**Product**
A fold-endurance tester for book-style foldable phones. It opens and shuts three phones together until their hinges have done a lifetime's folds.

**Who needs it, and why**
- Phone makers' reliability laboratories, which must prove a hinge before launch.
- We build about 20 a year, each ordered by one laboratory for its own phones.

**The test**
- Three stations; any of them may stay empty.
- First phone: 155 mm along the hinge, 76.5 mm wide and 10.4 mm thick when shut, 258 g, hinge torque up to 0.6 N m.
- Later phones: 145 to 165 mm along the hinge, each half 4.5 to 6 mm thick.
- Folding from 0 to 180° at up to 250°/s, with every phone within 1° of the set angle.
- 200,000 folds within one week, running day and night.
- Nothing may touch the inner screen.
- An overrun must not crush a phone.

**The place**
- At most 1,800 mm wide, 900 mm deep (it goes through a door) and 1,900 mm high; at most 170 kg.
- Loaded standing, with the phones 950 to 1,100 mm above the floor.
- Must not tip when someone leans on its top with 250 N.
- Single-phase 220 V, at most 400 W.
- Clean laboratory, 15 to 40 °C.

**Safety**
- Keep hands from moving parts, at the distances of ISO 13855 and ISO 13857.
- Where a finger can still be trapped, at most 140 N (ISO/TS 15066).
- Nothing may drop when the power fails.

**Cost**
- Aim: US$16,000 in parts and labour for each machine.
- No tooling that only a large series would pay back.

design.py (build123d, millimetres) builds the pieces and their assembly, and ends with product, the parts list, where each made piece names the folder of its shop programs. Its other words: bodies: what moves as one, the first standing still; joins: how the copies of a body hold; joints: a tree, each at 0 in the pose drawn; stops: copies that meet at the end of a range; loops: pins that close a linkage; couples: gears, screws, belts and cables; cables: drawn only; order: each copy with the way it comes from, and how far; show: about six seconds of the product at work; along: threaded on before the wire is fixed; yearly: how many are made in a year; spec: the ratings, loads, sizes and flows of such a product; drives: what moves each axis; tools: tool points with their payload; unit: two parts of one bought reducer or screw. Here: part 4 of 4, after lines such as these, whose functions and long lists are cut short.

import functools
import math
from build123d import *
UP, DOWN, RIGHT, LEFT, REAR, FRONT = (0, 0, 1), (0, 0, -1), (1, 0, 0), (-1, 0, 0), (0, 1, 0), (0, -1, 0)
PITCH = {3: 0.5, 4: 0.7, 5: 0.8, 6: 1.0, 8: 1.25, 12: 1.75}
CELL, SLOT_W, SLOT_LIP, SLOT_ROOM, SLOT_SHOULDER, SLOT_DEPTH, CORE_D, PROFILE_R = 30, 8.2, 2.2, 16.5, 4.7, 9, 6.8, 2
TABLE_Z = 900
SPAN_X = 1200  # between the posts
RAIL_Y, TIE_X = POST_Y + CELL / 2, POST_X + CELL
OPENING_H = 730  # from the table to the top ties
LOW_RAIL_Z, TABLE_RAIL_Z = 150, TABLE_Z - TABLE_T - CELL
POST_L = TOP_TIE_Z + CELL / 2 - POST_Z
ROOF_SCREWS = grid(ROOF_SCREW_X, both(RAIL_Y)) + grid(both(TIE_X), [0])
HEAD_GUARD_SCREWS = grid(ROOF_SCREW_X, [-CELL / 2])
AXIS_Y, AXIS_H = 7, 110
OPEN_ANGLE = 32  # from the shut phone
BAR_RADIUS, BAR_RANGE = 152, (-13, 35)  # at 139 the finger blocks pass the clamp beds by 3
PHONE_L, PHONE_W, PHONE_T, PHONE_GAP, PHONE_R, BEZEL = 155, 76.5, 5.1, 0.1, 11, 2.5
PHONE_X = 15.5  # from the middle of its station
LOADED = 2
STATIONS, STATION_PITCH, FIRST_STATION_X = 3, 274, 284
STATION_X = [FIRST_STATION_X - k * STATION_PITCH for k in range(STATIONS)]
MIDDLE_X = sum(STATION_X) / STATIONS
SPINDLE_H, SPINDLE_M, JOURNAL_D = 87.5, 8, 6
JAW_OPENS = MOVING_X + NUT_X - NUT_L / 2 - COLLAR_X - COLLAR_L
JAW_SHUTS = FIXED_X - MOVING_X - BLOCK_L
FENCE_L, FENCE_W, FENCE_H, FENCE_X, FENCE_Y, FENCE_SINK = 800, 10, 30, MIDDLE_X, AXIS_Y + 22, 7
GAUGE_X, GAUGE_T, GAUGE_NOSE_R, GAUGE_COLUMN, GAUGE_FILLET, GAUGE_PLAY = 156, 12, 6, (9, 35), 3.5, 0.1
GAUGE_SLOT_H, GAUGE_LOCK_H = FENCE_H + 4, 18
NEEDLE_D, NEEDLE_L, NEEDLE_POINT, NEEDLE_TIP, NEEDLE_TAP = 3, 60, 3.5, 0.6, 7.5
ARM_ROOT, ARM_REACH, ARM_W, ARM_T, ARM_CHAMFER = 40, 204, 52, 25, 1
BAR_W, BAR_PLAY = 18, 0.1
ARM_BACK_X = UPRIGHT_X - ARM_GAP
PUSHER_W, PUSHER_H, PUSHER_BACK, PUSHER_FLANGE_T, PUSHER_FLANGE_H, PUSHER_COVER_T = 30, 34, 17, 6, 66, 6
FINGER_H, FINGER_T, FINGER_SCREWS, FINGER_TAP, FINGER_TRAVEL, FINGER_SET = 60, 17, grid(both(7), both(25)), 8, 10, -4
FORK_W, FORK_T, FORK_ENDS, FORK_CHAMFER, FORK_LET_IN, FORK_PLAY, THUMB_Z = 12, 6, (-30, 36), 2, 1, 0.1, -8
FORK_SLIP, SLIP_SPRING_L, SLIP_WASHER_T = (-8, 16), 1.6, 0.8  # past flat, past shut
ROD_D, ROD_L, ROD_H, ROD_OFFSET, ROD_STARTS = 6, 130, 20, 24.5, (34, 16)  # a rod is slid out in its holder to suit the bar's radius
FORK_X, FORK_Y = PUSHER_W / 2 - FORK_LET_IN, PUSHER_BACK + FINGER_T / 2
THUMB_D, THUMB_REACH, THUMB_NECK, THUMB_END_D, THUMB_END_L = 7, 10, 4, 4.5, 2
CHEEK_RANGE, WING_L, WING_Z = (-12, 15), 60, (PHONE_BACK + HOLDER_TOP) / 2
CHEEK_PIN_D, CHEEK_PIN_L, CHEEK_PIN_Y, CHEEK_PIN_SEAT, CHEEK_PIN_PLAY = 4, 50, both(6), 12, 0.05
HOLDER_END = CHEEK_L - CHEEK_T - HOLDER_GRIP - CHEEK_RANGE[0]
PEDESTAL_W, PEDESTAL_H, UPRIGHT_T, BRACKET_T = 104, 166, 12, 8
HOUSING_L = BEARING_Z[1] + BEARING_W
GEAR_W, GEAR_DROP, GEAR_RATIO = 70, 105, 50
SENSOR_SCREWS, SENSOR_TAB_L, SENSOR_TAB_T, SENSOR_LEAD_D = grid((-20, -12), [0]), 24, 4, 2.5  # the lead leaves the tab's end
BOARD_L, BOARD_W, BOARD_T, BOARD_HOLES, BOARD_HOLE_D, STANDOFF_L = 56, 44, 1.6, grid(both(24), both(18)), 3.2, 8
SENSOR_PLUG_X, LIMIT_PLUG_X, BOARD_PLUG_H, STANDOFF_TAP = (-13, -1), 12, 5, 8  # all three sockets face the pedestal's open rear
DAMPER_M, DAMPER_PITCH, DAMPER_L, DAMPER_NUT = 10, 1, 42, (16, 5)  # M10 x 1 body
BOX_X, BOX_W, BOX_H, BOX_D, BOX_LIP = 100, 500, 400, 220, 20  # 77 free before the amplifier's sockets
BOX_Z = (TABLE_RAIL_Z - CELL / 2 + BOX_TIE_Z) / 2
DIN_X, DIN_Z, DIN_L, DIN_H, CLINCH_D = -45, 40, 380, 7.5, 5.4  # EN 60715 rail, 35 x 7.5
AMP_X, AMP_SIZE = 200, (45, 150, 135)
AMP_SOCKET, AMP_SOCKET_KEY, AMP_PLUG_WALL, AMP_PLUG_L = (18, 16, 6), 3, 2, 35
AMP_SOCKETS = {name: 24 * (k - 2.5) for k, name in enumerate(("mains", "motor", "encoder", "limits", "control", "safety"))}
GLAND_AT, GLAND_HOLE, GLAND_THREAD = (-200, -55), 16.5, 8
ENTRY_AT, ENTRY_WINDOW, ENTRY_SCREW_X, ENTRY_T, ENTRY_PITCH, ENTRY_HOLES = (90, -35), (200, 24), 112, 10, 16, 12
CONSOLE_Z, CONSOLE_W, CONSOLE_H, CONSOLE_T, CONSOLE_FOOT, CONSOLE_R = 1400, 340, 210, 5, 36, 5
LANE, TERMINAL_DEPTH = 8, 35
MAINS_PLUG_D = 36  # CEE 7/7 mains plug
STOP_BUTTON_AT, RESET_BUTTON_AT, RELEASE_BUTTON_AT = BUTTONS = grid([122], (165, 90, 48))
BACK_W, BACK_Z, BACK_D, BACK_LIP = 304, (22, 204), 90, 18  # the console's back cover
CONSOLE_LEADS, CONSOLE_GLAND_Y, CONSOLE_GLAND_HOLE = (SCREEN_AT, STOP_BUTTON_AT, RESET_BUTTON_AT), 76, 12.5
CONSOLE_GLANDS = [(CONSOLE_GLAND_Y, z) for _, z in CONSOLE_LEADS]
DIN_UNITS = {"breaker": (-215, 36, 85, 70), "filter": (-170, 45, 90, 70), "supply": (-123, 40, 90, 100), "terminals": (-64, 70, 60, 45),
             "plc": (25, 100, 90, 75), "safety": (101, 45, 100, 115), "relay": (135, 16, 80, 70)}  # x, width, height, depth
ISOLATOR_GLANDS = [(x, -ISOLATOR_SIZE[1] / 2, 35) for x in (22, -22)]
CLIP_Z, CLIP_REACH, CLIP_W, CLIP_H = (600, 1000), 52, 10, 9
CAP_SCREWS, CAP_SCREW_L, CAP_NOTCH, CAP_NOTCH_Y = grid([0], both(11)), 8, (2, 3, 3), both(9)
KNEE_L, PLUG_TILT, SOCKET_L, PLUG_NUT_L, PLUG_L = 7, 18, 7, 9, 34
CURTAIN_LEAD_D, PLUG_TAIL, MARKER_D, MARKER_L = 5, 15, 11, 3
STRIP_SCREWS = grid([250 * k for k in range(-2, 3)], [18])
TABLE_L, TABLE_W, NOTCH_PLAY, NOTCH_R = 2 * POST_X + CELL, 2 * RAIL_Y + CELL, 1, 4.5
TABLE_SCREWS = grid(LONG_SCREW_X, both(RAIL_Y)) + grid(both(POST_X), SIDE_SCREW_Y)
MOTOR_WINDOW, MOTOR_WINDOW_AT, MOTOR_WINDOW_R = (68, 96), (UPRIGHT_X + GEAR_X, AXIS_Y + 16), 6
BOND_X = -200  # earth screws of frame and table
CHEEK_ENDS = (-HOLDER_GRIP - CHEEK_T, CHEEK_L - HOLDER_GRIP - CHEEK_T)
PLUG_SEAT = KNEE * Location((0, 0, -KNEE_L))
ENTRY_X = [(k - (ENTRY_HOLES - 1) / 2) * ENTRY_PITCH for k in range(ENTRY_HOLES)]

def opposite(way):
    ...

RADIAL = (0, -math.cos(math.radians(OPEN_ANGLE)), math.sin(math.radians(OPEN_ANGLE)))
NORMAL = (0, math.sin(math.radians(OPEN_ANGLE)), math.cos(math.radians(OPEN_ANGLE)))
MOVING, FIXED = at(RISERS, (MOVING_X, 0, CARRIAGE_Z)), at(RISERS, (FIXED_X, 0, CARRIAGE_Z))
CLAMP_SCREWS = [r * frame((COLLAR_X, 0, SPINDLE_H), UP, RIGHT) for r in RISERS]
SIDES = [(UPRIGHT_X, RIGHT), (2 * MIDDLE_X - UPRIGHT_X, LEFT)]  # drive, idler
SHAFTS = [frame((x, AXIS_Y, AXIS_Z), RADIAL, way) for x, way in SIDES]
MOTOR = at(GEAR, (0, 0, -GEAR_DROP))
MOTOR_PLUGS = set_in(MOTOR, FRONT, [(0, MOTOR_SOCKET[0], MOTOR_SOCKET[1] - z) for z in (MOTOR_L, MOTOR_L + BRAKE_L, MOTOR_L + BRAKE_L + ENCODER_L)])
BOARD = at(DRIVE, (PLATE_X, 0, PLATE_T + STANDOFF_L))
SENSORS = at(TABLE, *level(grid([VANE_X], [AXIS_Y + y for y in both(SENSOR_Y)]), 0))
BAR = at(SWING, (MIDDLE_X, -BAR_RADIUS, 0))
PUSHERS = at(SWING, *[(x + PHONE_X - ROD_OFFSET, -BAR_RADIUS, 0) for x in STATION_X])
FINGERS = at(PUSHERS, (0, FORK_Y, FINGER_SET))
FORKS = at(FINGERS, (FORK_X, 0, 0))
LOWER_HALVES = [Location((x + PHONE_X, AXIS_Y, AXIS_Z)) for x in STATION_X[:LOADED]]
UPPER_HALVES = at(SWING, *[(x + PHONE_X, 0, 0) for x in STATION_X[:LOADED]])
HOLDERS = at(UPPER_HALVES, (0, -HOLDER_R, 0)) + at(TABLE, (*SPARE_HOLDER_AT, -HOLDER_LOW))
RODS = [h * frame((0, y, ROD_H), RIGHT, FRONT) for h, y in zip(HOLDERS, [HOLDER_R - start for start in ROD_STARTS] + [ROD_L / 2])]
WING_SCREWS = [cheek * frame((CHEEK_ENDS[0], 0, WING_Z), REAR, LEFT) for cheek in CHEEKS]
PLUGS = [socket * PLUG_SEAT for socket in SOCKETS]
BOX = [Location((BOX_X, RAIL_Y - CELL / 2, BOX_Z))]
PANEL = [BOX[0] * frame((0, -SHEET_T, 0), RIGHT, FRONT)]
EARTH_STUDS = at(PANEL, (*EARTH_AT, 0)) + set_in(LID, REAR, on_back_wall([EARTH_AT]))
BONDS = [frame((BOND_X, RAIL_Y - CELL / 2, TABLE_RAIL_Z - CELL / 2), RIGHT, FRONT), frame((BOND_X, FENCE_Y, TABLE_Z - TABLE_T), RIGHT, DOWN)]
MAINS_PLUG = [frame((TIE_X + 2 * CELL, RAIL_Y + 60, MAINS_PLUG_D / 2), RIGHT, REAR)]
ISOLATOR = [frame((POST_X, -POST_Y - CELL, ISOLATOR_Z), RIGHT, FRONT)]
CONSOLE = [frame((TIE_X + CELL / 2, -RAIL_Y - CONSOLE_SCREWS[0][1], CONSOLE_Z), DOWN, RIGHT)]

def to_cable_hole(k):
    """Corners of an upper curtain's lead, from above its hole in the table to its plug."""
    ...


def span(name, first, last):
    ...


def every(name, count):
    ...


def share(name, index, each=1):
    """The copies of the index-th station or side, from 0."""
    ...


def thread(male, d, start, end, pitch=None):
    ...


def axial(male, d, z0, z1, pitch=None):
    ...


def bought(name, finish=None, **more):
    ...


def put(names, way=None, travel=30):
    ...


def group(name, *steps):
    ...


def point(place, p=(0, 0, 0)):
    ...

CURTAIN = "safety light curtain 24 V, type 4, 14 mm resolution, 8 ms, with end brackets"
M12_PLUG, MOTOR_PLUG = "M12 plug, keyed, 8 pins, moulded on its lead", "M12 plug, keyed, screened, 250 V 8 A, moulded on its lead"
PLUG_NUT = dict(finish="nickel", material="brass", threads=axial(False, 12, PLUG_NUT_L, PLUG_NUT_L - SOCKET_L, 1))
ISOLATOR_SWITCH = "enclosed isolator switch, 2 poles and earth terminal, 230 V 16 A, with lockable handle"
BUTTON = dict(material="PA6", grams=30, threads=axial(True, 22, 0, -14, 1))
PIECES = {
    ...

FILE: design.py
    "Curtain cap screw": bought(CURTAIN, "nickel", material="steel", threads=axial(True, 3, 0, -CAP_SCREW_L)), "Curtain bracket": bought(CURTAIN, "zinc steel", material="steel", grams=40),
    "Curtain socket": bought(CURTAIN, "black plastic", material="PBT", grams=5, threads=[thread(True, 12, point(PLUG_SEAT), point(PLUG_SEAT, (0, 0, -SOCKET_L)), 1)]),
    "Curtain plug": bought(M12_PLUG, "black plastic", material="TPU", grams=8),
    "Plug nut": bought(M12_PLUG, **PLUG_NUT),
    "Earth washer": bought("toothed lock washer DIN 6798 A 4.3", "zinc steel", material="steel"), "Earth lug": bought("ring terminal M4", "tin", material="copper"),
    "Bond washer": bought("toothed lock washer DIN 6798 A 6.4", "zinc steel", material="steel"), "Bond lug": bought("ring terminal M6", "tin", material="copper"),
    "DIN rail": bought("DIN rail 35 x 7.5, 380 long", "zinc steel", material="steel"),
    "Breaker": bought("circuit breaker, 2 poles, 230 V 6 A, with DIN rail clip", "white plastic", material="PA6", grams=220),
    "Mains filter": bought("mains filter 250 V 6 A, with DIN rail clip", "grey plastic", material="PA6", grams=330),
    "Power supply": bought("power supply 230 V to 24 V 60 W, with DIN rail clip", "grey plastic", material="PC", grams=330),
    "Terminal block": bought("terminal blocks, 14 ways of 4 clamps, 24 V and earth, with DIN rail clip", "grey plastic", material="PA6", grams=150),
    "PLC": bought("PLC 24 V 10 W, 16 inputs, 14 outputs, pulse output, RS-485, with DIN rail clip", "dark grey plastic", material="PC", grams=420),
    "Safety relay": bought("safety relay 24 V 5 W, configurable, 5 ms, 5 two-channel inputs, 6 semiconductor outputs 2 A, instant or delayed, 36 terminals, with DIN rail clip", "yellow plastic", material="PA6", grams=280),
    "Brake relay": bought("relay 24 V, changeover contacts 6 A, with socket and varistor, with DIN rail clip", "blue plastic", material="PA6", grams=70),
    "Servo amplifier": bought("servo amplifier 230 V 200 W, 1.6 A, 5 A peak, with overtravel inputs, safe stop 1, safely limited torque and safe torque off",
                              "dark grey plastic", material="PC", grams=900),
    "Amplifier plug": bought("amplifier plug, keyed, with hood and strain relief", "grey plastic", material="PA6", grams=15),
    "Cable entry": bought("cable entry plate with 12 grommets and strain relief", "black plastic", material="PA6", grams=90),
    "Mains plug": bought("mains plug 230 V 16 A with earth, moulded on its cord", "black plastic", material="PVC", grams=60),
    "Mains gland": bought("GLAND M16", "grey plastic"),
    "Gland nut": bought("gland locknut M16 x 1.5", "grey plastic", material="PA6", threads=axial(False, 16, 0, 5, 1.5)),
    "Console gland": bought("GLAND M12", "grey plastic"),
    "Console gland nut": bought("gland locknut M12 x 1.5", "grey plastic", material="PA6", threads=axial(False, 12, 0, 5, 1.5)),
    "Isolator": bought(ISOLATOR_SWITCH, "yellow plastic", material="PC", grams=300,
                       threads=[thread(False, 16, (x, y, z), (x, y + GLAND_THREAD + 4, z), 1.5) for x, y, z in ISOLATOR_GLANDS]),
    "Isolator handle": bought(ISOLATOR_SWITCH, "red plastic", material="PA6", grams=30),
    "Touch screen": bought("touch screen 7 inch, 24 V 8 W", "dark grey plastic", material="PC", grams=600),
    "Stop button": bought("emergency stop mushroom 22 mm", "red plastic", **BUTTON), "Reset button": bought("push button 22 mm", "blue plastic", **BUTTON),
    "Release button": bought("push button 22 mm", "white plastic", **BUTTON),
    "Contact block": bought("contact block with collar nut, 2 contacts, 24 V 3 A", "black plastic", material="PA6", grams=40, threads=axial(False, 22, 0, 16, 1)),
}

ALL, PHONES = range(STATIONS), range(LOADED)


def of(index, *names):
    """One copy of each name, or (name, copies a station)."""
    return [copy for name in names for copy in (share(name, index) if isinstance(name, str) else share(name[0], index, name[1]))]


BODIES = {
    "frame": ["Table-1"],
    "arms": ["Drive shaft-1", "Idler shaft-1", "Key-1", "Reducer output-1", "Vane-1", *every("Vane screw", 4), *every("Inner ring", 4),
             *every("Locknut", 2), *every("Arm", 2), *every("Taper bush", 2), *every("Hub screw", 12), *every("Bar stop screw", 2)],
    "rotor": ["Servo rotor-1", "Reducer input-1"],
    "bar": ["Crossbar-1", *every("Bar insert", 2), *every("Bar pin", 4), *every("Lock washer", 4), *every("Lock screw", 4)],
    "gauge": of(0, "Gauge stand", "Gauge needle", "Needle set screw", "Gauge lock"),
    **{f"pusher {k + 1}": of(k, "Pusher body", "Pusher cover", ("Pusher screw", 4), "Pressure pad", "Knob stud", "Lobed knob") for k in ALL},
    **{f"finger {k + 1}": of(k, "Finger block", ("Finger screw", 4), "Thumb screw", "Slip spring", "Slip washer") for k in ALL},
    **{f"fork {k + 1}": of(k, "Fork", ("Roller pin", 2), ("Roller", 2)) for k in ALL},
    **{f"spindle {k + 1}": of(k, "Clamp screw", "Clamp knob", "Knob set screw") for k in ALL},
    **{f"jaw {k + 1}": of(k, "Moving carriage", ("Moving block", 2), ("Block screw", 8), "Clamp nut", ("Nut screw", 2), "Moving jaw", ("Jaw dowel", 2), ("Jaw screw", 2), ("Jaw pad", 2)) for k in ALL},
    **{f"phone {k + 1}": of(k, "Phone upper half", "Phone upper screen", "Holder", "Holder pad", "Holder rod", "Rod set screw") for k in PHONES},
    **{f"cheek {k + 1}": of(k, "Holder cheek", ("Cheek pin", 2)) + share("Holder pad", STATIONS + k) for k in PHONES},
    **{f"wing {k + 1}": of(k, "Wing screw") for k in PHONES},
}

ON_DIN_RAIL = ("Breaker", "Mains filter", "Power supply", "Terminal block", "PLC", "Safety relay", "Brake relay")

JOINS = [
    ["Job card-1", "Long rail-3", "glue"],
    *[[pin, "Table-1", "press"] for pin in every("Pedestal dowel", 4)],
    *[[f"Post cap-{k}", f"Post-{k}", "press"] for k in range(1, 5)],
    *[[f"Cable clip-{k + 1}", f"Post-{post}", "clamp"] for k, post in enumerate((2, 4, 3, 3))],
    *[[nut, "Long rail-3", "rests"] for nut in every("Spare nut", 4)],
    *[[pin, f"Pedestal plate-{k + 1}", "press"] for k in range(2) for pin in share("Upright dowel", k, 2)],
    *[[pin, f"{carrier}-{k + 1}", "press"] for row, carrier in enumerate(("Moving carriage", "Fixed carriage", "Fixed carriage")) for k in ALL for pin in share("Jaw dowel", row * STATIONS + k, 2)],
    *[[pad, f"{carrier}-{k + 1}", "glue"] for row, carrier in enumerate(("Moving jaw", "Fixed jaw")) for k in ALL for pad in share("Jaw pad", row * STATIONS + k, 2)],
    *[[f"Holder pad-{row * STATIONS + k + 1}", f"{carrier}-{k + 1}", "glue"] for row, carrier in enumerate(("Holder", "Holder cheek")) for k in ALL],
    *[[pin, f"Holder cheek-{k + 1}", "press"] for k in ALL for pin in share("Cheek pin", k, 2)],
    *[[f"Holder-{STATIONS}", under, "rests"] for under in ("Table-1", *share("Cheek pin", STATIONS - 1, 2))],
    *[[f"Clamp bush-{k + 1}", f"Screw plate-{k + 1}", "press"] for k in ALL],
    *[[ring, shaft, "press"] for k, shaft in enumerate(("Drive shaft-1", "Idler shaft-1")) for ring in share("Inner ring", k, 2)],
    *[[f"Taper bush-{k + 1}", other, "clamp"] for k, shaft in enumerate(("Drive shaft-1", "Idler shaft-1")) for other in (shaft, f"Arm-{k + 1}")],
    ["Reducer output-1", "Drive shaft-1", "clamp"], ["Reducer input-1", "Servo rotor-1", "clamp"],
    *[[pin, f"Bar insert-{k + 1}", "press"] for k in range(2) for pin in share("Bar pin", k, 2)],
    *[[nut, "Control box-1", "press"] for nut in every("Clinch nut", 10) + ["Earth stud-1"]],
    ["Earth stud-2", "Control lid-1", "press"],
    *[[f"{unit}-1", "DIN rail-1", "clamp"] for unit in ON_DIN_RAIL],
    *[[plug, "Servo amplifier-1", "press"] for plug in every("Amplifier plug", len(AMP_SOCKETS))],
]

# Without phones a pusher has the bar's whole free length, every jaw closes to 82 mm, every holder to 143, and the gauge runs along the fence;
# the ranges are those with two phones in place and the other settings as drawn
PUSHER_GAP = STATION_PITCH - PUSHER_W / 2 - (FORK_X + FORK_T + THUMB_REACH + THUMB_NECK + THUMB_END_L)
LAST_GAP = STATION_X[-1] + PHONE_X - ROD_OFFSET - PUSHER_W / 2 - (2 * MIDDLE_X - ARM_BACK_X + ARM_T)
ROD_GAP = ROD_OFFSET - ROD_D / 2 - FORK_X - FORK_T
PUSHER_RANGES = [[-PUSHER_GAP if k < STATIONS - 1 else -LAST_GAP, ROD_GAP if k < LOADED else PUSHER_GAP] for k in ALL]
FINGER_RANGE = [-FINGER_TRAVEL / 2 - FINGER_SET, FINGER_TRAVEL / 2 - FINGER_SET]
JAW_RANGES = [[-JAW_OPENS, 0 if k < LOADED else JAW_SHUTS] for k in ALL]
GAUGE_RANGE = [STATION_X[1] + PHONE_X + (PHONE_L + NEEDLE_L) / 2 - GAUGE_X, STATION_X[0] + PHONE_X - (PHONE_L + NEEDLE_L) / 2 - GAUGE_X]
SWING_RANGE = [-OPEN_ANGLE, 180 - OPEN_ANGLE]
TURN_PER_MM = 360 / PITCH[SPINDLE_M]
ROD_DROPS = [(ROD_H - (ROD_D + BAR_W) / 2) * (BAR_RADIUS - FORK_Y) / min(start + ROD_L, BAR_RADIUS + BAR_W / 2) for start in ROD_STARTS]
FORK_RANGES = [[-ROD_DROPS[k] if k < LOADED else FORK_SLIP[0], FORK_SLIP[1]] for k in ALL]
WING_TURN_PER_MM = 360 / PITCH[4]
WING_RANGE = [0, (CHEEK_ENDS[0] + WING_L - HOLDER_END + 1) * WING_TURN_PER_MM]
LOCKED = {"radius": 0, **{f"{name} {k + 1}": 0 for name in ("finger", "fork") for k in PHONES}}  # the settings that stay tight while the phones fold


def joint(name, kind, on_body, moves, place, axis, limits=None, **more):
    return {"name": name, "type": kind, "on": on_body, "moves": moves, "at": place, "axis": list(axis), **({"range": limits} if limits else {}), **more}


def stop(name, value, *between):
    return {"joint": name, "at": value, "between": list(between)}


JOINTS = [
    joint("swing", "hinge", "frame", "arms", point(SHAFTS[0], (0, 0, HOUSING_L / 2)), LEFT, SWING_RANGE, after=LOCKED),
    joint("motor", "hinge", "frame", "rotor", point(MOTOR[0]), UP),
    joint("radius", "slide", "arms", "bar", point(BAR[0]), RADIAL, list(BAR_RANGE), holds_by=["Lock washer-1", "Arm-1"]),
    joint("gauge", "slide", "frame", "gauge", [GAUGE_X, FENCE_Y, TABLE_Z + GAUGE_LOCK_H], RIGHT, GAUGE_RANGE, holds_by=["Gauge lock-1", "Fence-1"], lifts_off=True),
    *[joint(f"pusher {k + 1}", "slide", "bar", f"pusher {k + 1}", point(PUSHERS[k]), RIGHT, PUSHER_RANGES[k], holds_by=[f"Pressure pad-{k + 1}", "Crossbar-1"]) for k in ALL],
    *[joint(f"finger {k + 1}", "slide", f"pusher {k + 1}", f"finger {k + 1}", point(FINGERS[k]), NORMAL, FINGER_RANGE, holds_by=[f"Finger screw-{4 * k + 1}", f"Pusher body-{k + 1}"]) for k in ALL],
    *[joint(f"fork {k + 1}", "slide", f"finger {k + 1}", f"fork {k + 1}", point(FORKS[k]), NORMAL, FORK_RANGES[k], holds_by=[f"Slip washer-{k + 1}", f"Fork-{k + 1}"],
            after={name: 0 for name in ("swing", *LOCKED) if name != f"fork {k + 1}"}) for k in ALL],
    *[joint(f"knob {k + 1}", "hinge", "frame", f"spindle {k + 1}", point(CLAMP_SCREWS[k]), LEFT, [mm * TURN_PER_MM for mm in JAW_RANGES[k]]) for k in ALL],
    *[joint(f"jaw {k + 1}", "slide", "frame", f"jaw {k + 1}", point(MOVING[k]), RIGHT, JAW_RANGES[k]) for k in ALL],
    *[joint(f"fold {k + 1}", "hinge", "frame", f"phone {k + 1}", point(LOWER_HALVES[k]), LEFT, SWING_RANGE, after=LOCKED) for k in PHONES],
    *[joint(f"wing {k + 1}", "screw", f"phone {k + 1}", f"wing {k + 1}", point(WING_SCREWS[k]), LEFT, WING_RANGE, pitch=PITCH[4], comes_out=True) for k in PHONES],
    *[joint(f"cheek {k + 1}", "slide", f"phone {k + 1}", f"cheek {k + 1}", point(WING_SCREWS[k]), LEFT, [0, CHEEK_RANGE[1]],
            after={f"wing {k + 1}": CHEEK_RANGE[1] * WING_TURN_PER_MM}, holds_by=[f"Wing screw-{k + 1}", f"Holder cheek-{k + 1}"]) for k in PHONES],
]

STOPS = [
    stop("radius", BAR_RANGE[0], "Crossbar-1", "Bar stop screw-1"), stop("radius", BAR_RANGE[1], "Lock screw-1", "Arm-1"),
    stop("gauge", GAUGE_RANGE[0], "Gauge needle-1", "Phone lower half-2"), stop("gauge", GAUGE_RANGE[1], "Gauge needle-1", "Phone lower half-1"),
    *[stop(f"pusher {k + 1}", PUSHER_RANGES[k][0], *((f"Finger block-{k + 1}", f"Thumb screw-{k + 2}") if k < STATIONS - 1 else (f"Pusher body-{k + 1}", "Arm-2"))) for k in ALL],
    *[stop(f"pusher {k + 1}", PUSHER_RANGES[k][1], *((f"Fork-{k + 1}", f"Holder rod-{k + 1}") if k < LOADED else (f"Thumb screw-{k + 1}", f"Finger block-{k}"))) for k in ALL],
    *[stop(f"finger {k + 1}", end, f"Finger screw-{4 * k + 1}", f"Pusher body-{k + 1}") for k in ALL for end in FINGER_RANGE],
    *[stop(f"fork {k + 1}", end, *((f"Fork-{k + 1}", f"Thumb screw-{k + 1}") if end in FORK_SLIP else (f"Holder rod-{k + 1}", "Crossbar-1"))) for k in ALL for end in FORK_RANGES[k]],
    *[stop(f"cheek {k + 1}", 0, f"Holder pad-{STATIONS + k + 1}", f"Phone upper half-{k + 1}") for k in PHONES],
    *[stop(f"cheek {k + 1}", CHEEK_RANGE[1], f"Holder cheek-{k + 1}", f"Wing screw-{k + 1}") for k in PHONES],
    *[stop(f"jaw {k + 1}", JAW_RANGES[k][0], f"Clamp nut-{k + 1}", f"Clamp screw-{k + 1}") for k in ALL],
    *[stop(f"jaw {k + 1}", JAW_RANGES[k][1], *((f"Jaw pad-{2 * k + 1}", f"Phone lower half-{k + 1}") if k < LOADED else (f"Moving block-{2 * k + 1}", f"Fixed block-{2 * k + 1}"))) for k in ALL],
]


def framed(name, cells, index, first_screw, way, nuts=()):
    """A rail takes its slot nuts and end screws aside, then slides down the posts' slots."""
    screws = span("Rail screw" if cells > 1 else "Tie screw", first_screw, first_screw + 2 * cells - 1)
    label = f"{name.lower()} {index}"
    return [group(label, put(f"{name}-{index}"), *[put(nut, way, SPAN_X) for nut in nuts], put(screws[:cells], opposite(way)), put(screws[cells:], way)),
            put(f"@{label}", UP, POST_L)]


def pedestal(k):
    shaft, way = ("Drive shaft-1", "Idler shaft-1")[k], SIDES[k][1]
    inward = opposite(way)
    return [
        group(f"shaft {k + 1}", put(shaft), put([f"Inner ring-{2 * k + 1}", f"Outer ring-{2 * k + 1}"], inward, 60), put([f"Inner ring-{2 * k + 2}", f"Outer ring-{2 * k + 2}"], way, 45),
              put(f"Locknut-{k + 1}", way)),
        group(f"bearings {k + 1}", put(f"Bearing housing-{k + 1}"), put(f"@shaft {k + 1}", way, 90), put(f"Bearing retainer-{k + 1}", way), put(share("Retainer screw", k, 4), way)),
    ], [put(share("Upright dowel", k, 2), inward), put(f"Upright-{k + 1}", inward), put(span("Upright screw", 4 * k + 1, 4 * k + 2), inward), put(f"@bearings {k + 1}", way, 60), put(share("Housing screw", k, 4), way)]


def hub(k, arm):
    inward = opposite(SIDES[k][1])
    return [put(arm, inward, 45), put(f"Taper bush-{k + 1}", inward), put(share("Hub screw", k, 6), inward)]


def closed_holder(k):
    return [put(f"@cheek {k + 1}", LEFT, CHEEK_PIN_L), put(of(k, "Wing screw"), LEFT, WING_L + 10)]


def each(name, per=1):
    return every(name, per * STATIONS)


def groups(label, indices, steps):
    return [group(f"{label} {k + 1}", *steps(k)) for k in indices]


def ready(label, indices):
    return [f"@{label} {k + 1}" for k in indices]


INWARD, BELOW, ABOVE_POSTS = opposite(RADIAL), opposite(NORMAL), OPENING_H + 2 * CELL
ORDER = [
    *groups("leg", range(4), lambda k: [put(of(k, "Post")), put(of(k, "Foot plate"), DOWN), put(of(k, ("Foot screw", 2)), DOWN),
                                        group(f"foot {k + 1}", put(of(k, "Foot")), put(of(k, "Foot nut"), UP, 50)), put(f"@foot {k + 1}", DOWN, 50)]),
    put(ready("leg", range(4))),
    *[step for k in (1, 2) for step in framed("Long rail", 2, k, 4 * k - 3, RIGHT) + framed("Side rail", 2, k, 4 * k + 13, REAR)],
    *framed("Long tie", 1, 1, 1, RIGHT, ["Box nut-1", "Box nut-3"]),
    *framed("Long rail", 2, 3, 9, RIGHT, every("Table nut", 8)[::2] + every("Spare nut", 4)),
    *framed("Long rail", 2, 4, 13, RIGHT, every("Table nut", 8)[1::2] + ["Bond nut-1", "Box nut-2", "Box nut-4"]),
    *framed("Side rail", 2, 3, 25, REAR, span("Table nut", 9, 10)), *framed("Side rail", 2, 4, 29, REAR, span("Table nut", 11, 12)),

    put("Table-1", UP, ABOVE_POSTS), put(every("Table screw", len(TABLE_SCREWS)), UP), put(every("Pedestal dowel", 4), UP),
    put("Corner connector-1", UP, ABOVE_POSTS), put("Connector screw-1", LEFT),
    *[put(of(k, name), way) for k, way in enumerate((FRONT, DOWN)) for name in ("Bond washer", "Bond lug", "Bond screw")],

    put(every("Limit sensor", 2), UP), put(every("Sensor screw", 4), UP),
    *pedestal(0)[0], *pedestal(1)[0],
    group("gearmotor", put(["Reducer-1", "Reducer output-1", "Reducer input-1"]), put(["Servo motor-1", "Servo rotor-1", "Servo brake-1", "Servo encoder-1"], DOWN, 40),
          put(every("Motor screw", 4), DOWN, 140), put("Reducer bracket-1", LEFT), put(every("Reducer screw", 4), LEFT)),
    group("driven arm", put("Arm-1"), put("Vane-1", RIGHT), put(every("Vane screw", 4), RIGHT), put("Bar stop screw-1", LEFT)),
    group("drive", put("Pedestal plate-1"), put(every("Standoff", 4), UP), put("Junction board-1", UP), put(every("Board screw", 4), UP), *pedestal(0)[1],
          put("Key-1", RADIAL, 10), put("@gearmotor", RIGHT, 90), put(span("Bracket screw", 1, 2), RIGHT),
          put("Pedestal plate-3", UP), put(span("Upright screw", 3, 4), LEFT), put(span("Bracket screw", 3, 4), RIGHT), *hub(0, "@driven arm")),
    group("idler", put("Pedestal plate-2"), *pedestal(1)[1],
          *[put(of(k, name), way) for k, way in enumerate((REAR, FRONT)) for name in ("Gusset", ("Gusset screw", 4))], *hub(1, "Arm-2"), put("Bar stop screw-2", RIGHT)),
    put(["@drive", "@idler"], UP, 150), put(every("Pedestal bolt", 8), DOWN), *[put(of(k, "Motor plug", "Motor plug nut"), REAR) for k in range(3)],

    *groups("riser", ALL, lambda k: [put(of(k, "Riser base")), put(of(k, ("Riser wall", 2)), UP), put(of(k, ("Wall screw", 4)), DOWN)]),
    put(ready("riser", ALL), UP), put(each("Riser screw", 4), UP), put(each("Riser top"), UP), put(each("Top screw", 4), UP),
    *groups("moving jaw", ALL, lambda k: [put(of(k, "Moving jaw")), put(of(k, ("Jaw pad", 2)), RIGHT, 15)]),
    *groups("fixed jaw", ALL, lambda k: [put(of(k, "Fixed jaw")), put(of(STATIONS + k, ("Jaw pad", 2)), LEFT, 15)]),
    *groups("screw plate", ALL, lambda k: [put(of(k, "Screw plate")), put(of(k, "Clamp bush"), RIGHT, 20)]),
    *groups("moving carriage", ALL, lambda k: [put(of(k, "Moving carriage")), put(of(k, "Clamp nut"), DOWN), put(of(k, ("Nut screw", 2)), UP)]),
    *groups("clamp", ALL, lambda k: [
        put(of(k, "Clamp bed")), put(of(k, ("Guide rail", 2)), UP), put(of(k, ("Guide screw", 8)), UP), put(of(k, ("Moving block", 2)), LEFT, 80), put(of(k, ("Fixed block", 2)), RIGHT, 60),
        put([f"@moving carriage {k + 1}", f"Fixed carriage-{k + 1}"], UP), put(of(k, ("Block screw", 8)) + of(STATIONS + k, ("Block screw", 8)), UP),
        put([pin for row in range(3) for pin in share("Jaw dowel", row * STATIONS + k, 2)], UP),
        put([f"@moving jaw {k + 1}", f"@fixed jaw {k + 1}", f"Front stop-{k + 1}"], UP), put([screw for row in range(3) for screw in share("Jaw screw", row * STATIONS + k, 2)], UP),
        put(of(k, "Clamp screw"), LEFT, 140), put(f"@screw plate {k + 1}", LEFT, 40), put(of(k, ("Left end screw", 2)), LEFT), put(of(k, "Stop plate"), RIGHT),
        put(of(k, ("Right end screw", 4)), RIGHT), put(of(k, "Clamp knob"), LEFT), put(of(k, "Knob set screw"), UP)]),
    put(ready("clamp", ALL), UP), put(each("Bed screw", 4), UP),

    put("Fence-1", UP, 130), put(every("Fence screw", 4), UP, 130),
    group("gauge", put("Gauge stand-1"), put("Gauge needle-1", LEFT, 50), put("Needle set screw-1", FRONT)), put("@gauge", UP, 130), put("Gauge lock-1", REAR),
    put(["Stop post-1", *every("Damper post", 2)], UP, 12), put("Bumper-1", UP, 12),
    *groups("damper", range(2), lambda k: [put(of(k, "Damper", "Damper plunger")), put(of(k, "Damper nut"), DOWN, DAMPER_L)]), put(ready("damper", range(2)), UP),
    put("Drive cover-1", UP, 180), put(every("Cover screw", 4), UP),

    *groups("holder", ALL, lambda k: [put(of(k, "Holder")), put(of(k, "Holder pad"), LEFT, 15), put(of(k, "Holder rod"), Plane(RODS[k]).z_dir, ROD_L),
                                      put(of(k, "Rod set screw"), -Plane(HOLDERS[k]).z_dir)]),
    *groups("cheek", ALL, lambda k: [put(of(k, "Holder cheek")), put(of(STATIONS + k, "Holder pad"), RIGHT, 15), put(of(k, ("Cheek pin", 2)), RIGHT)]),
    *groups("sample", PHONES, lambda k: [put(of(k, "Phone lower half", "Phone lower screen", "Phone upper half", "Phone upper screen")),
                                         {"put": [f"@holder {k + 1}"], "path": [[3, 0, 0], [30 * v for v in NORMAL]]}, *closed_holder(k)]),
    group("spare holder", put(f"@holder {STATIONS}"), *closed_holder(STATIONS - 1)),
    put(ready("sample", PHONES) + ["@spare holder"], UP),
    *groups("thumb screw", ALL, lambda k: [put(of(k, "Thumb screw")), put(of(k, "Slip spring"), LEFT), put(of(k, "Slip washer"), LEFT)]),
    *groups("roller", range(2 * STATIONS), lambda k: [put(of(k, "Roller pin")), put(of(k, "Roller"), LEFT, 20)]),
    *groups("pusher", ALL, lambda k: [put(of(k, "Pusher body")), put(of(k, "Finger block"), INWARD), put(of(k, ("Finger screw", 4)), RADIAL), put(of(k, "Fork"), RIGHT),
                                      put(ready("roller", (2 * k, 2 * k + 1)) + ready("thumb screw", [k]), RIGHT)]),
    group("crossbar", put("Crossbar-1"), put("Bar insert-1", RIGHT), put("Bar insert-2", LEFT), put(every("Bar pin", 4), RADIAL), put(ready("pusher", ALL), INWARD),
          put(each("Pusher cover"), RADIAL), put(each("Pusher screw", 4), RADIAL), put(each("Pressure pad"), NORMAL),
          *[put(of(k, "Knob stud", "Lobed knob"), NORMAL) for k in ALL]),
    put("@crossbar", RADIAL, 100), *[put(share(name, k, 2), way) for k, way in enumerate((NORMAL, BELOW)) for name in ("Lock washer", "Lock screw")],

    group("control box", put("Control box-1"), put(span("Clinch nut", 1, 8), REAR, 10), put(span("Clinch nut", 9, 10), UP, 10), put("Earth stud-1", REAR, 15),
          put("Earth washer-1", FRONT), put("Earth lug-1", FRONT), put("Earth nut-1", FRONT), put("DIN rail-1", FRONT), put(every("DIN screw", 2), FRONT),
          *[put(f"{unit}-1", RIGHT, BOX_W) for unit in ON_DIN_RAIL],
          put("Servo amplifier-1", FRONT, BOX_D), put(every("Amplifier screw", 2), FRONT, BOX_D), put(["Cable entry-1", "Mains gland-1"], DOWN), put(every("Entry screw", 2), DOWN), put("Gland nut-1", UP)),
    put("@control box", FRONT, 100), put(every("Box screw", 4), FRONT, BOX_D + 60), put(every("Amplifier plug", len(AMP_SOCKETS)), FRONT),
    group("lid", put("Control lid-1"), put("Earth stud-2", FRONT, 15), put("Earth washer-2", REAR), put("Earth lug-2", REAR), put("Earth nut-2", REAR)),
    put("@lid", FRONT, BOX_D + 10), put(every("Lid screw", 4), FRONT, 100),
    *[put([f"Curtain nut-{k}", f"Curtain nut-{k + 2}"], UP, POST_L) for k in (5, 6, 1, 2)],
    *[put(of(k % 2, f"{deck} curtain", f"{deck} window") + of(k, "Curtain socket", ("Curtain cap", 2), ("Curtain bracket", 2), ("Curtain cap screw", 4)), (RIGHT if k % 2 else LEFT), 40)
      for k, deck in enumerate(("Upper", "Upper", "Lower", "Lower"))],
    *[{"put": share("Curtain screw", k, 2), "path": [[12 if k % 2 else -12, 0, 0], [0, -60, 0]]} for k in range(4)],
    *[put(of(k, "Curtain plug", "Plug nut"), opposite(Plane(PLUGS[k]).z_dir), 10) for k in range(4)], put("Cable tag-1", UP, 10),
    put("Front strip-1", FRONT), put(every("Strip screw", len(STRIP_SCREWS)), UP),
    *framed("Side tie", 1, 1, 7, REAR), *framed("Side tie", 1, 2, 9, REAR), put(["Rear guard-1", *every("Side guard", 2)], UP, ABOVE_POSTS),
    *framed("Side tie", 1, 3, 11, REAR, ["Roof nut-7"]), *framed("Side tie", 1, 4, 13, REAR, ["Roof nut-8"]),
    *framed("Long tie", 1, 3, 5, RIGHT, every("Roof nut", 6)[1::2]), *framed("Long tie", 1, 2, 3, RIGHT, every("Roof nut", 6)[::2] + every("Head guard nut", 3)[::-1]),
    put("Head guard-1", REAR), *[put(every(name, len(HEAD_GUARD_SCREWS)), REAR) for name in ("Head guard washer", "Head guard screw")],
    put("Roof-1", UP), *[put(every(name, len(ROOF_SCREWS)), UP) for name in ("Roof washer", "Roof screw")],
    put("Isolator nut-1", UP, POST_L), put("Isolator nut-2", UP, POST_L), put(["Isolator-1", "Isolator handle-1"], FRONT), put(every("Isolator screw", 2), FRONT, 80),
    put(span("Mains gland", 2, 3), DOWN),
    put("Console nut-2", UP, POST_L), put("Console nut-1", UP, POST_L), put("Console-1", RIGHT), put(every("Console screw", 2), RIGHT),
    put(["Touch screen-1", "Stop button-1", "Reset button-1", "Release button-1"], FRONT, 50),
    put(every("Screen screw", 4), FRONT), put(every("Contact block", len(BUTTONS)), REAR),
    group("console back", put("Console back-1"), put(every("Console gland", 3), DOWN), put(every("Console gland nut", 3), UP, 15)),
    put("@console back", REAR, 60), put(every("Back screw", 4), REAR, BACK_D), put("Job card-1", FRONT), put("Mains plug-1", REAR),
    put(span("Cable clip", 1, 2), FRONT, BOX_D), put(span("Cable clip", 3, 4), RIGHT), put(every("Post cap", 4), UP),
]


def lead(d, finish, *corners, bend=5):
    """A cable on the frame, laid from corner to corner with bends of so many diameters' radius."""
    points = [Vector(corner) for corner in corners]
    ways = [(b - a).normalized() for a, b in zip(points, points[1:])]
    through = [(points[0], ways[0])]
    for corner, before, after in zip(points[1:], ways, ways[1:]):
        setback = bend * d * math.tan(math.radians(before.get_angle(after)) / 2)
        through += [(corner - before * setback, before), (corner + after * setback, after)]
    return {"d": d, "finish": finish, "through": [["frame", list(p), list(way)] for p, way in through + [(points[-1], ways[-1])]]}


def panel(x, z, depth):
    return point(PANEL[0], (x, z, depth))


def terminal(name, side, dx, depth=TERMINAL_DEPTH, out=0):
    """A terminal on a unit's top (side 1) or bottom (-1), or a place so far out from it."""
    x, height = DIN_UNITS[name][:3:2]
    return panel(x + dx, DIN_Z + side * (height / 2 + out), depth)


def by_lug(k, rise):
    """A place above or below the earth lug of the box (0) or of its lid (1)."""
    x, y, z = point(EARTH_STUDS[k], (0, 0, 2.5))
    return (x, y, z + rise)


def jumper(d, finish, side, lane, start, end):
    ends = [terminal(name, side, *place) for name, *place in (start, end)]
    return lead(d, finish, ends[0], *[(x, y, BOX_Z + DIN_Z + side * lane) for x, y, _ in ends], ends[1])


def from_plug(socket, dx, out, lane):
    """Out of one of the amplifier's plugs toward the lid, and up or down to a lane."""
    x, z, back = AMP_X + dx, DIN_Z + AMP_SOCKETS[socket], AMP_SIZE[2] + AMP_PLUG_L
    return [panel(x, z, back), panel(x, z, back + out), panel(x, DIN_Z + lane, back + out)]


def to_amplifier(d, finish, lane, start, socket, dx, out):
    name, *place = start
    x, y, z = terminal(name, 1 if lane > 0 else -1, *place)
    return lead(d, finish, (x, y, z), (x, y, BOX_Z + DIN_Z + lane), *from_plug(socket, dx, out, lane)[::-1], bend=3)


def from_unit(unit, dx, depth):
    return [terminal(unit, -1, dx, depth, out) for out in (0, 35)]


def field_lead(d, hole, inside, *outside, finish="black rubber", bend=5):
    """From a terminal or plug down through a grommet, and along under the box; each has a lane of its own."""
    x = BOX_X + ENTRY_AT[0] + ENTRY_X[hole]
    lane = LANES_Z - LANE * (hole if outside[0][0] < x else ENTRY_HOLES - 1 - hole)
    return lead(d, finish, *inside, (x, RUN_Y, BOX_Z - BOX_H / 2 + 30), (x, RUN_Y, lane), (outside[0][0], RUN_Y, lane), *outside, bend=bend)


def to_motor(climb_x, k):
    x, y, z = point(MOTOR_PLUGS[k], (0, 0, -PLUG_L))
    return [(climb_x, RUN_Y, z), (x, y + 40, z), (x, y, z)]


def to_upper_curtain(k, climb_x):
    tail = to_cable_hole(k)
    return [(climb_x, RUN_Y, UNDER_Z), (tail[0].X, tail[0].Y, UNDER_Z), *tail]


def to_lower_curtain(k, climb_x):
    (_, _, z), _ = tail = [point(PLUGS[k], (0, 0, -PLUG_L - out)) for out in (30, 0)]
    return [(climb_x, 0, z), *tail]


def to_console(k, hole, depth):
    """Out past the right rear post, forward, up the side of the front one, and in through a gland."""
    x, y, z = point(CONSOLE[0], (CONSOLE_LEADS[k][0], depth, CONSOLE_LEADS[k][1]))
    _, gland_y, gland_z = point(CONSOLE[0], (BACK_W / 2, *CONSOLE_GLANDS[k]))
    post_y, low = CONSOLE_LEAD_Y[k], LANES_Z - LANE * (ENTRY_HOLES - 1 - hole)
    return [(OUT_X, post_y, low), (OUT_X, post_y, gland_z - 200), (x, gland_y, gland_z - 60), (x, gland_y, z), (x, y, z)]


def to_isolator(k):
    """Up the side of the right front post, and round it into a gland: the box's feed (0) or the mains cord (1)."""
    x, y, z = point(ISOLATOR[0], ISOLATOR_GLANDS[k])
    post_y, drop = (FEED_POST_Y, CORD_POST_Y)[k], 60 + 30 * k
    return [(OUT_X, post_y, z - 250 - 80 * k), (OUT_X + 8, -TABLE_W / 2 - 14, z - drop - 70 - 50 * k), (x, y, z - drop), (x, y, z + GLAND_THREAD + 4)]


def to_board(climb_x):
    x, y, z = point(BOARD[0], (LIMIT_PLUG_X, BOARD_W / 2, BOARD_T + BOARD_PLUG_H / 2))
    side_y, window_x = AXIS_Y + PEDESTAL_W / 2 + 6, MOTOR_WINDOW_AT[0] - 14
    return [(climb_x, RUN_Y, TABLE_RAIL_Z + 18), (window_x, side_y, TABLE_RAIL_Z + 18), (window_x, side_y, z), (x, side_y, z), (x, y, z)]


def sensor_lead(k):
    """Along the table and round the upright's rear edge, where the cover leaves a gap, then up to its socket."""
    x0, y0, z0 = point(SENSORS[k], (-SENSOR_TAB_L, 0, SENSOR_TAB_T / 2))
    x1, y1, z1 = point(BOARD[0], (SENSOR_PLUG_X[k], BOARD_W / 2, BOARD_T + BOARD_PLUG_H / 2))
    turn_x, gap_y = x0 - 14 + 4 * k, AXIS_Y + PEDESTAL_W / 2 + 7 - 4 * k
    return lead(SENSOR_LEAD_D, "black rubber", (x0, y0, z0), (turn_x, y0, z0), (turn_x, gap_y, z0), (x1, gap_y, z0), (x1, gap_y, z1), (x1, y1, z1), bend=3)


RUN_Y, CLIMB_X, LANES_Z, UNDER_Z = RAIL_Y - CELL / 2 + ENTRY_AT[1], SPAN_X / 2, BOX_Z - BOX_H / 2 - 50, TABLE_RAIL_Z - 90
GLAND = tuple(point(BOX[0], GLAND_AT)[:2])
CORD_END = BOX_Z - BOX_H / 2 + 12
OUT_X, FEED_Z = TIE_X + CELL / 2 + CLIP_H / 2, LANES_Z - LANE * (ENTRY_HOLES + 1)
CORD_POST_Y, FEED_POST_Y, *CONSOLE_LEAD_Y = (-RAIL_Y + y for y in (13, 22, 30, 36, 42))  # side by side in the clips
RESET_LOOP_AT = (RESET_BUTTON_AT[0], RESET_BUTTON_AT[1] - 10)  # two cores of the reset button's lead go on to the release button
FRAME_LUG, TABLE_LUG = (Vector(point(bond, (0, 0, 2.5))) for bond in BONDS)
LIVE, NEUTRAL, GREEN_YELLOW, PLUS, MINUS, SIGNAL = "brown plastic", "blue plastic", "green plastic", "red plastic", "#1c2a6b plastic", "grey plastic"
POLES = ((LIVE, -6, 0), (NEUTRAL, 6, LANE))

# Rails: 220 V 1.8 A from the plug through the isolator, the 6 A breaker and the filter to the amplifier and the supply;
#   24 V 2.5 A from the supply through the terminals to the PLC (0.4 A), screen (0.3), safety relay and curtains (0.8), brake (0.3) and junction board (0.05).
# Motor: amplifier, 1.6 A, 5 A peak, 4 x 0.75 mm2. Encoder: amplifier, 5 V, screened pairs. Brake: brake relay, 2 x 0.5 mm2;
#   the amplifier works the relay's coil, so that the brake lifts only when the motor holds the bar.
# PLC: step and direction to the amplifier, and the encoder's absolute count back by RS-485 in the same lead, so the swing needs no homing run.
# Limit sensors: junction board, then one lead to the amplifier's overtravel inputs, which have the arm at rest 2 degrees on; its 24 V comes
#   with the PLC's lead. Screen: PLC, with its 24 V in the same lead.
# Safety relay: the two receivers (right) and the stop, reset and release buttons have a two-channel input each; it only reports to the PLC.
#   A trip is a stop of category 1: the instant outputs make the amplifier brake with its peak torque, and 50 ms later the delayed ones open
#   safe torque off and the brake's 24 V. Curtain 8 ms, relay 5, amplifier 2 and braking 12 make 27 ms and 5 degrees from full speed;
#   a hand takes 52 ms from the beams to the arm. The emitters (left) take 24 V from the terminals.
# Release button: while it is held with the torque off, the safety relay lifts the brake through the brake relay's break contact,
#   and the bar can be raised by hand.
# Earth: box, lid, frame and table each have their own screw, filter, supply and amplifier their own wire; the motor's comes from the amplifier.
CABLES = [
    lead(8, "black rubber", point(MAINS_PLUG[0]), point(MAINS_PLUG[0], (0, 0, -60)), (OUT_X, CORD_POST_Y, MAINS_PLUG_D / 2), *to_isolator(1)),
    lead(8, "black rubber", (*GLAND, CORD_END), (*GLAND, FEED_Z), (OUT_X, GLAND[1], FEED_Z), (OUT_X, FEED_POST_Y, FEED_Z), *to_isolator(0)),
    *[lead(2.5, colour, (GLAND[0] + dx / 3, GLAND[1], CORD_END), (GLAND[0] + dx / 3, GLAND[1], CORD_END + 20), terminal("breaker", -1, dx, out=40), terminal("breaker", -1, dx))
      for colour, dx, _ in POLES],
    lead(2.5, GREEN_YELLOW, (GLAND[0], GLAND[1] + 2, CORD_END), (GLAND[0], GLAND[1] + 2, CORD_END + 15), by_lug(0, -25), by_lug(0, -4)),
    lead(2.5, GREEN_YELLOW, by_lug(0, 4), by_lug(0, 25), terminal("terminals", -1, -12, 15, 25), terminal("terminals", -1, -12, 15)),
    lead(2.5, GREEN_YELLOW, by_lug(1, -4), by_lug(1, -45), panel(50, -165, 130), panel(-35, -120, 100),  # slack enough to draw the lid off
         terminal("terminals", -1, 0, 30, 25), terminal("terminals", -1, 0, 30)),
    field_lead(3, 0, from_unit("terminals", 10, 30), (BOND_X, RUN_Y, UNDER_Z), FRAME_LUG - (0, 0, 30), FRAME_LUG - (0, 0, 6), finish=GREEN_YELLOW),
    lead(3, GREEN_YELLOW, FRAME_LUG + (0, 0, 6), (BOND_X, FRAME_LUG.Y, TABLE_LUG.Z), TABLE_LUG + (0, 6, 0)),
    to_amplifier(2.5, GREEN_YELLOW, -86, ("terminals", 15, 38), "mains", -6, 10),
    jumper(2.5, GREEN_YELLOW, -1, 62, ("terminals", -30, 25), ("supply", -15, 25)),
    jumper(2.5, GREEN_YELLOW, -1, 76, ("terminals", -22, 25), ("filter", 0, 25)),
    *[jumper(2.5, colour, 1, 62 + step, ("breaker", -dx), ("filter", dx)) for colour, dx, step in POLES],
    *[jumper(2.5, colour, -1, 62 + step, ("filter", 10 - dx), ("supply", dx)) for colour, dx, step in POLES],
    *[to_amplifier(2.5, colour, -94 - step, ("filter", -10 - dx, 55), "mains", 3 + dx / 2, 10) for colour, dx, step in POLES],
    *[jumper(2.5, colour, 1, lane + step, start(-dx), end(dx)) for colour, dx, step in ((PLUS, -3, 0), (MINUS, 3, LANE)) for lane, start, end in (
        (62, lambda dx: ("supply", dx), lambda dx: ("terminals", dx - 10)), (62, lambda dx: ("terminals", dx + 12), lambda dx: ("plc", dx - 25)),
        (78, lambda dx: ("terminals", dx, 20), lambda dx: ("safety", dx, 20)))],
    jumper(3, SIGNAL, 1, 70, ("safety", -6, 55), ("relay", 4, 55)),
    to_amplifier(3, SIGNAL, 92, ("relay", -4, 30), "control", -6, 20),
    jumper(3, SIGNAL, 1, 70, ("plc", 20, 62), ("safety", -6, 62)),
    to_amplifier(4, SIGNAL, 100, ("safety", 0, 90), "safety", 0, 13),
    to_amplifier(5, SIGNAL, 112, ("plc", 30, 50), "control", 4, 24),
    lead(3, SIGNAL, *[point(CONSOLE[0], (x, CONSOLE_T + depth, z)) for (x, z), depth in (
        (RELEASE_BUTTON_AT, 45), (RELEASE_BUTTON_AT, 60), (RESET_LOOP_AT, 60), (RESET_LOOP_AT, 45))], bend=3),
    field_lead(CURTAIN_LEAD_D, 1, from_unit("terminals", 20, 22), *to_upper_curtain(1, -CLIMB_X), bend=3),
    field_lead(CURTAIN_LEAD_D, 2, from_unit("terminals", 30, 30), *to_lower_curtain(3, -CLIMB_X)),
    field_lead(6, 3, from_unit("plc", 30, 35), *to_console(0, 3, 32)),
    field_lead(5, 4, from_unit("safety", -17, 35), *to_console(1, 4, CONSOLE_T + 45)),
    field_lead(5, 5, from_unit("safety", -9, 28), *to_console(2, 5, CONSOLE_T + 45)),
    field_lead(CURTAIN_LEAD_D, 6, from_unit("safety", 6, 22), *to_lower_curtain(2, CLIMB_X + 2 * LANE)),
    field_lead(CURTAIN_LEAD_D, 7, from_unit("safety", 15, 18), *to_upper_curtain(0, CLIMB_X + 4 * LANE), bend=3),
    field_lead(4.5, 8, from_plug("limits", -6, 36, -130), *to_board(CLIMB_X + 3 * LANE)),
    field_lead(4.5, 9, from_unit("relay", 0, 35), *to_motor(CLIMB_X + 2 * LANE, 1)),
    field_lead(6, 10, from_plug("encoder", -2, 29, -125), *to_motor(CLIMB_X + LANE, 2), bend=4),
    field_lead(6.5, 11, from_plug("motor", 4, 23, -120), *to_motor(CLIMB_X, 0), bend=3.5),
    *[sensor_lead(k) for k in range(2)],
]

product = {
    "name": "Three-station fold-endurance tester for foldable phones",
    "yearly": 20,
    "pieces": PIECES,
    "bodies": BODIES,
    "joins": JOINS,
    "joints": JOINTS,
    "stops": STOPS,
    "loops": [{"between": [f"phone {k + 1}", f"fork {k + 1}"], "type": "slot", "at": point(UPPER_HALVES[k], (0, FORK_Y - BAR_RADIUS, ROD_H)), "axis": list(RIGHT), "along": list(RADIAL)} for k in PHONES],
    "couples": [{"follows": "motor", "drive": "swing", "ratio": GEAR_RATIO, "between": ["Reducer input-1", "Reducer output-1"], "unit": True},
                *[{"follows": f"jaw {k + 1}", "drive": f"knob {k + 1}", "ratio": 1 / TURN_PER_MM, "between": [f"Clamp nut-{k + 1}", f"Clamp screw-{k + 1}"]} for k in ALL]],
    # 0.64 N m x 50 x 0.9 = 29 N m; the reducer is rated 25 and 50 peak, and the amplifier's limit keeps the motor within that. 3000 rpm / 50 = 360 degrees a second.
    # A test asks 6 N m. Except in braking, the amplifier's safety function then limits it to 10: with the bar's weight 74 N at the bumper,
    # where ISO/TS 15066 allows a finger 140.
    "drives": [{"joint": "swing", "by": ["Servo motor-1", "Servo rotor-1"], "rated": 25, "peak": 50, "speed": 250, "brake": True}],
    "tools": [{"on": "Crossbar-1", "at": point(BAR[0]), "payload_kg": 2}],
    "cables": CABLES,
    "order": ORDER,
    "show": [{"move": {"swing": angle, **LOCKED}, "seconds": seconds} for angle, seconds in ((SWING_RANGE[0], 0.6), *[(end, 1.5) for end in SWING_RANGE[::-1]], (SWING_RANGE[1], 1.5), (0, 1.2))],
    "spec": {"grams": 132000, "volts": 220, "watts": 400,
             "work": [{"drive": "swing", "by": "motor", "out": "fold 1", "travel": 180, "newtons": 600, "rated": 25000},
                      {"drive": "knob 3", "by": "finger", "out": "jaw 3", "travel": 90, "newtons": 150}],
             "loads": [{"joint": "swing", "newton_metres": 25}, {"joint": "knob 3", "newton_metres": 1.5}, {"on": "Stop button-1", "newtons": 200, "way": list(REAR)}]},
}
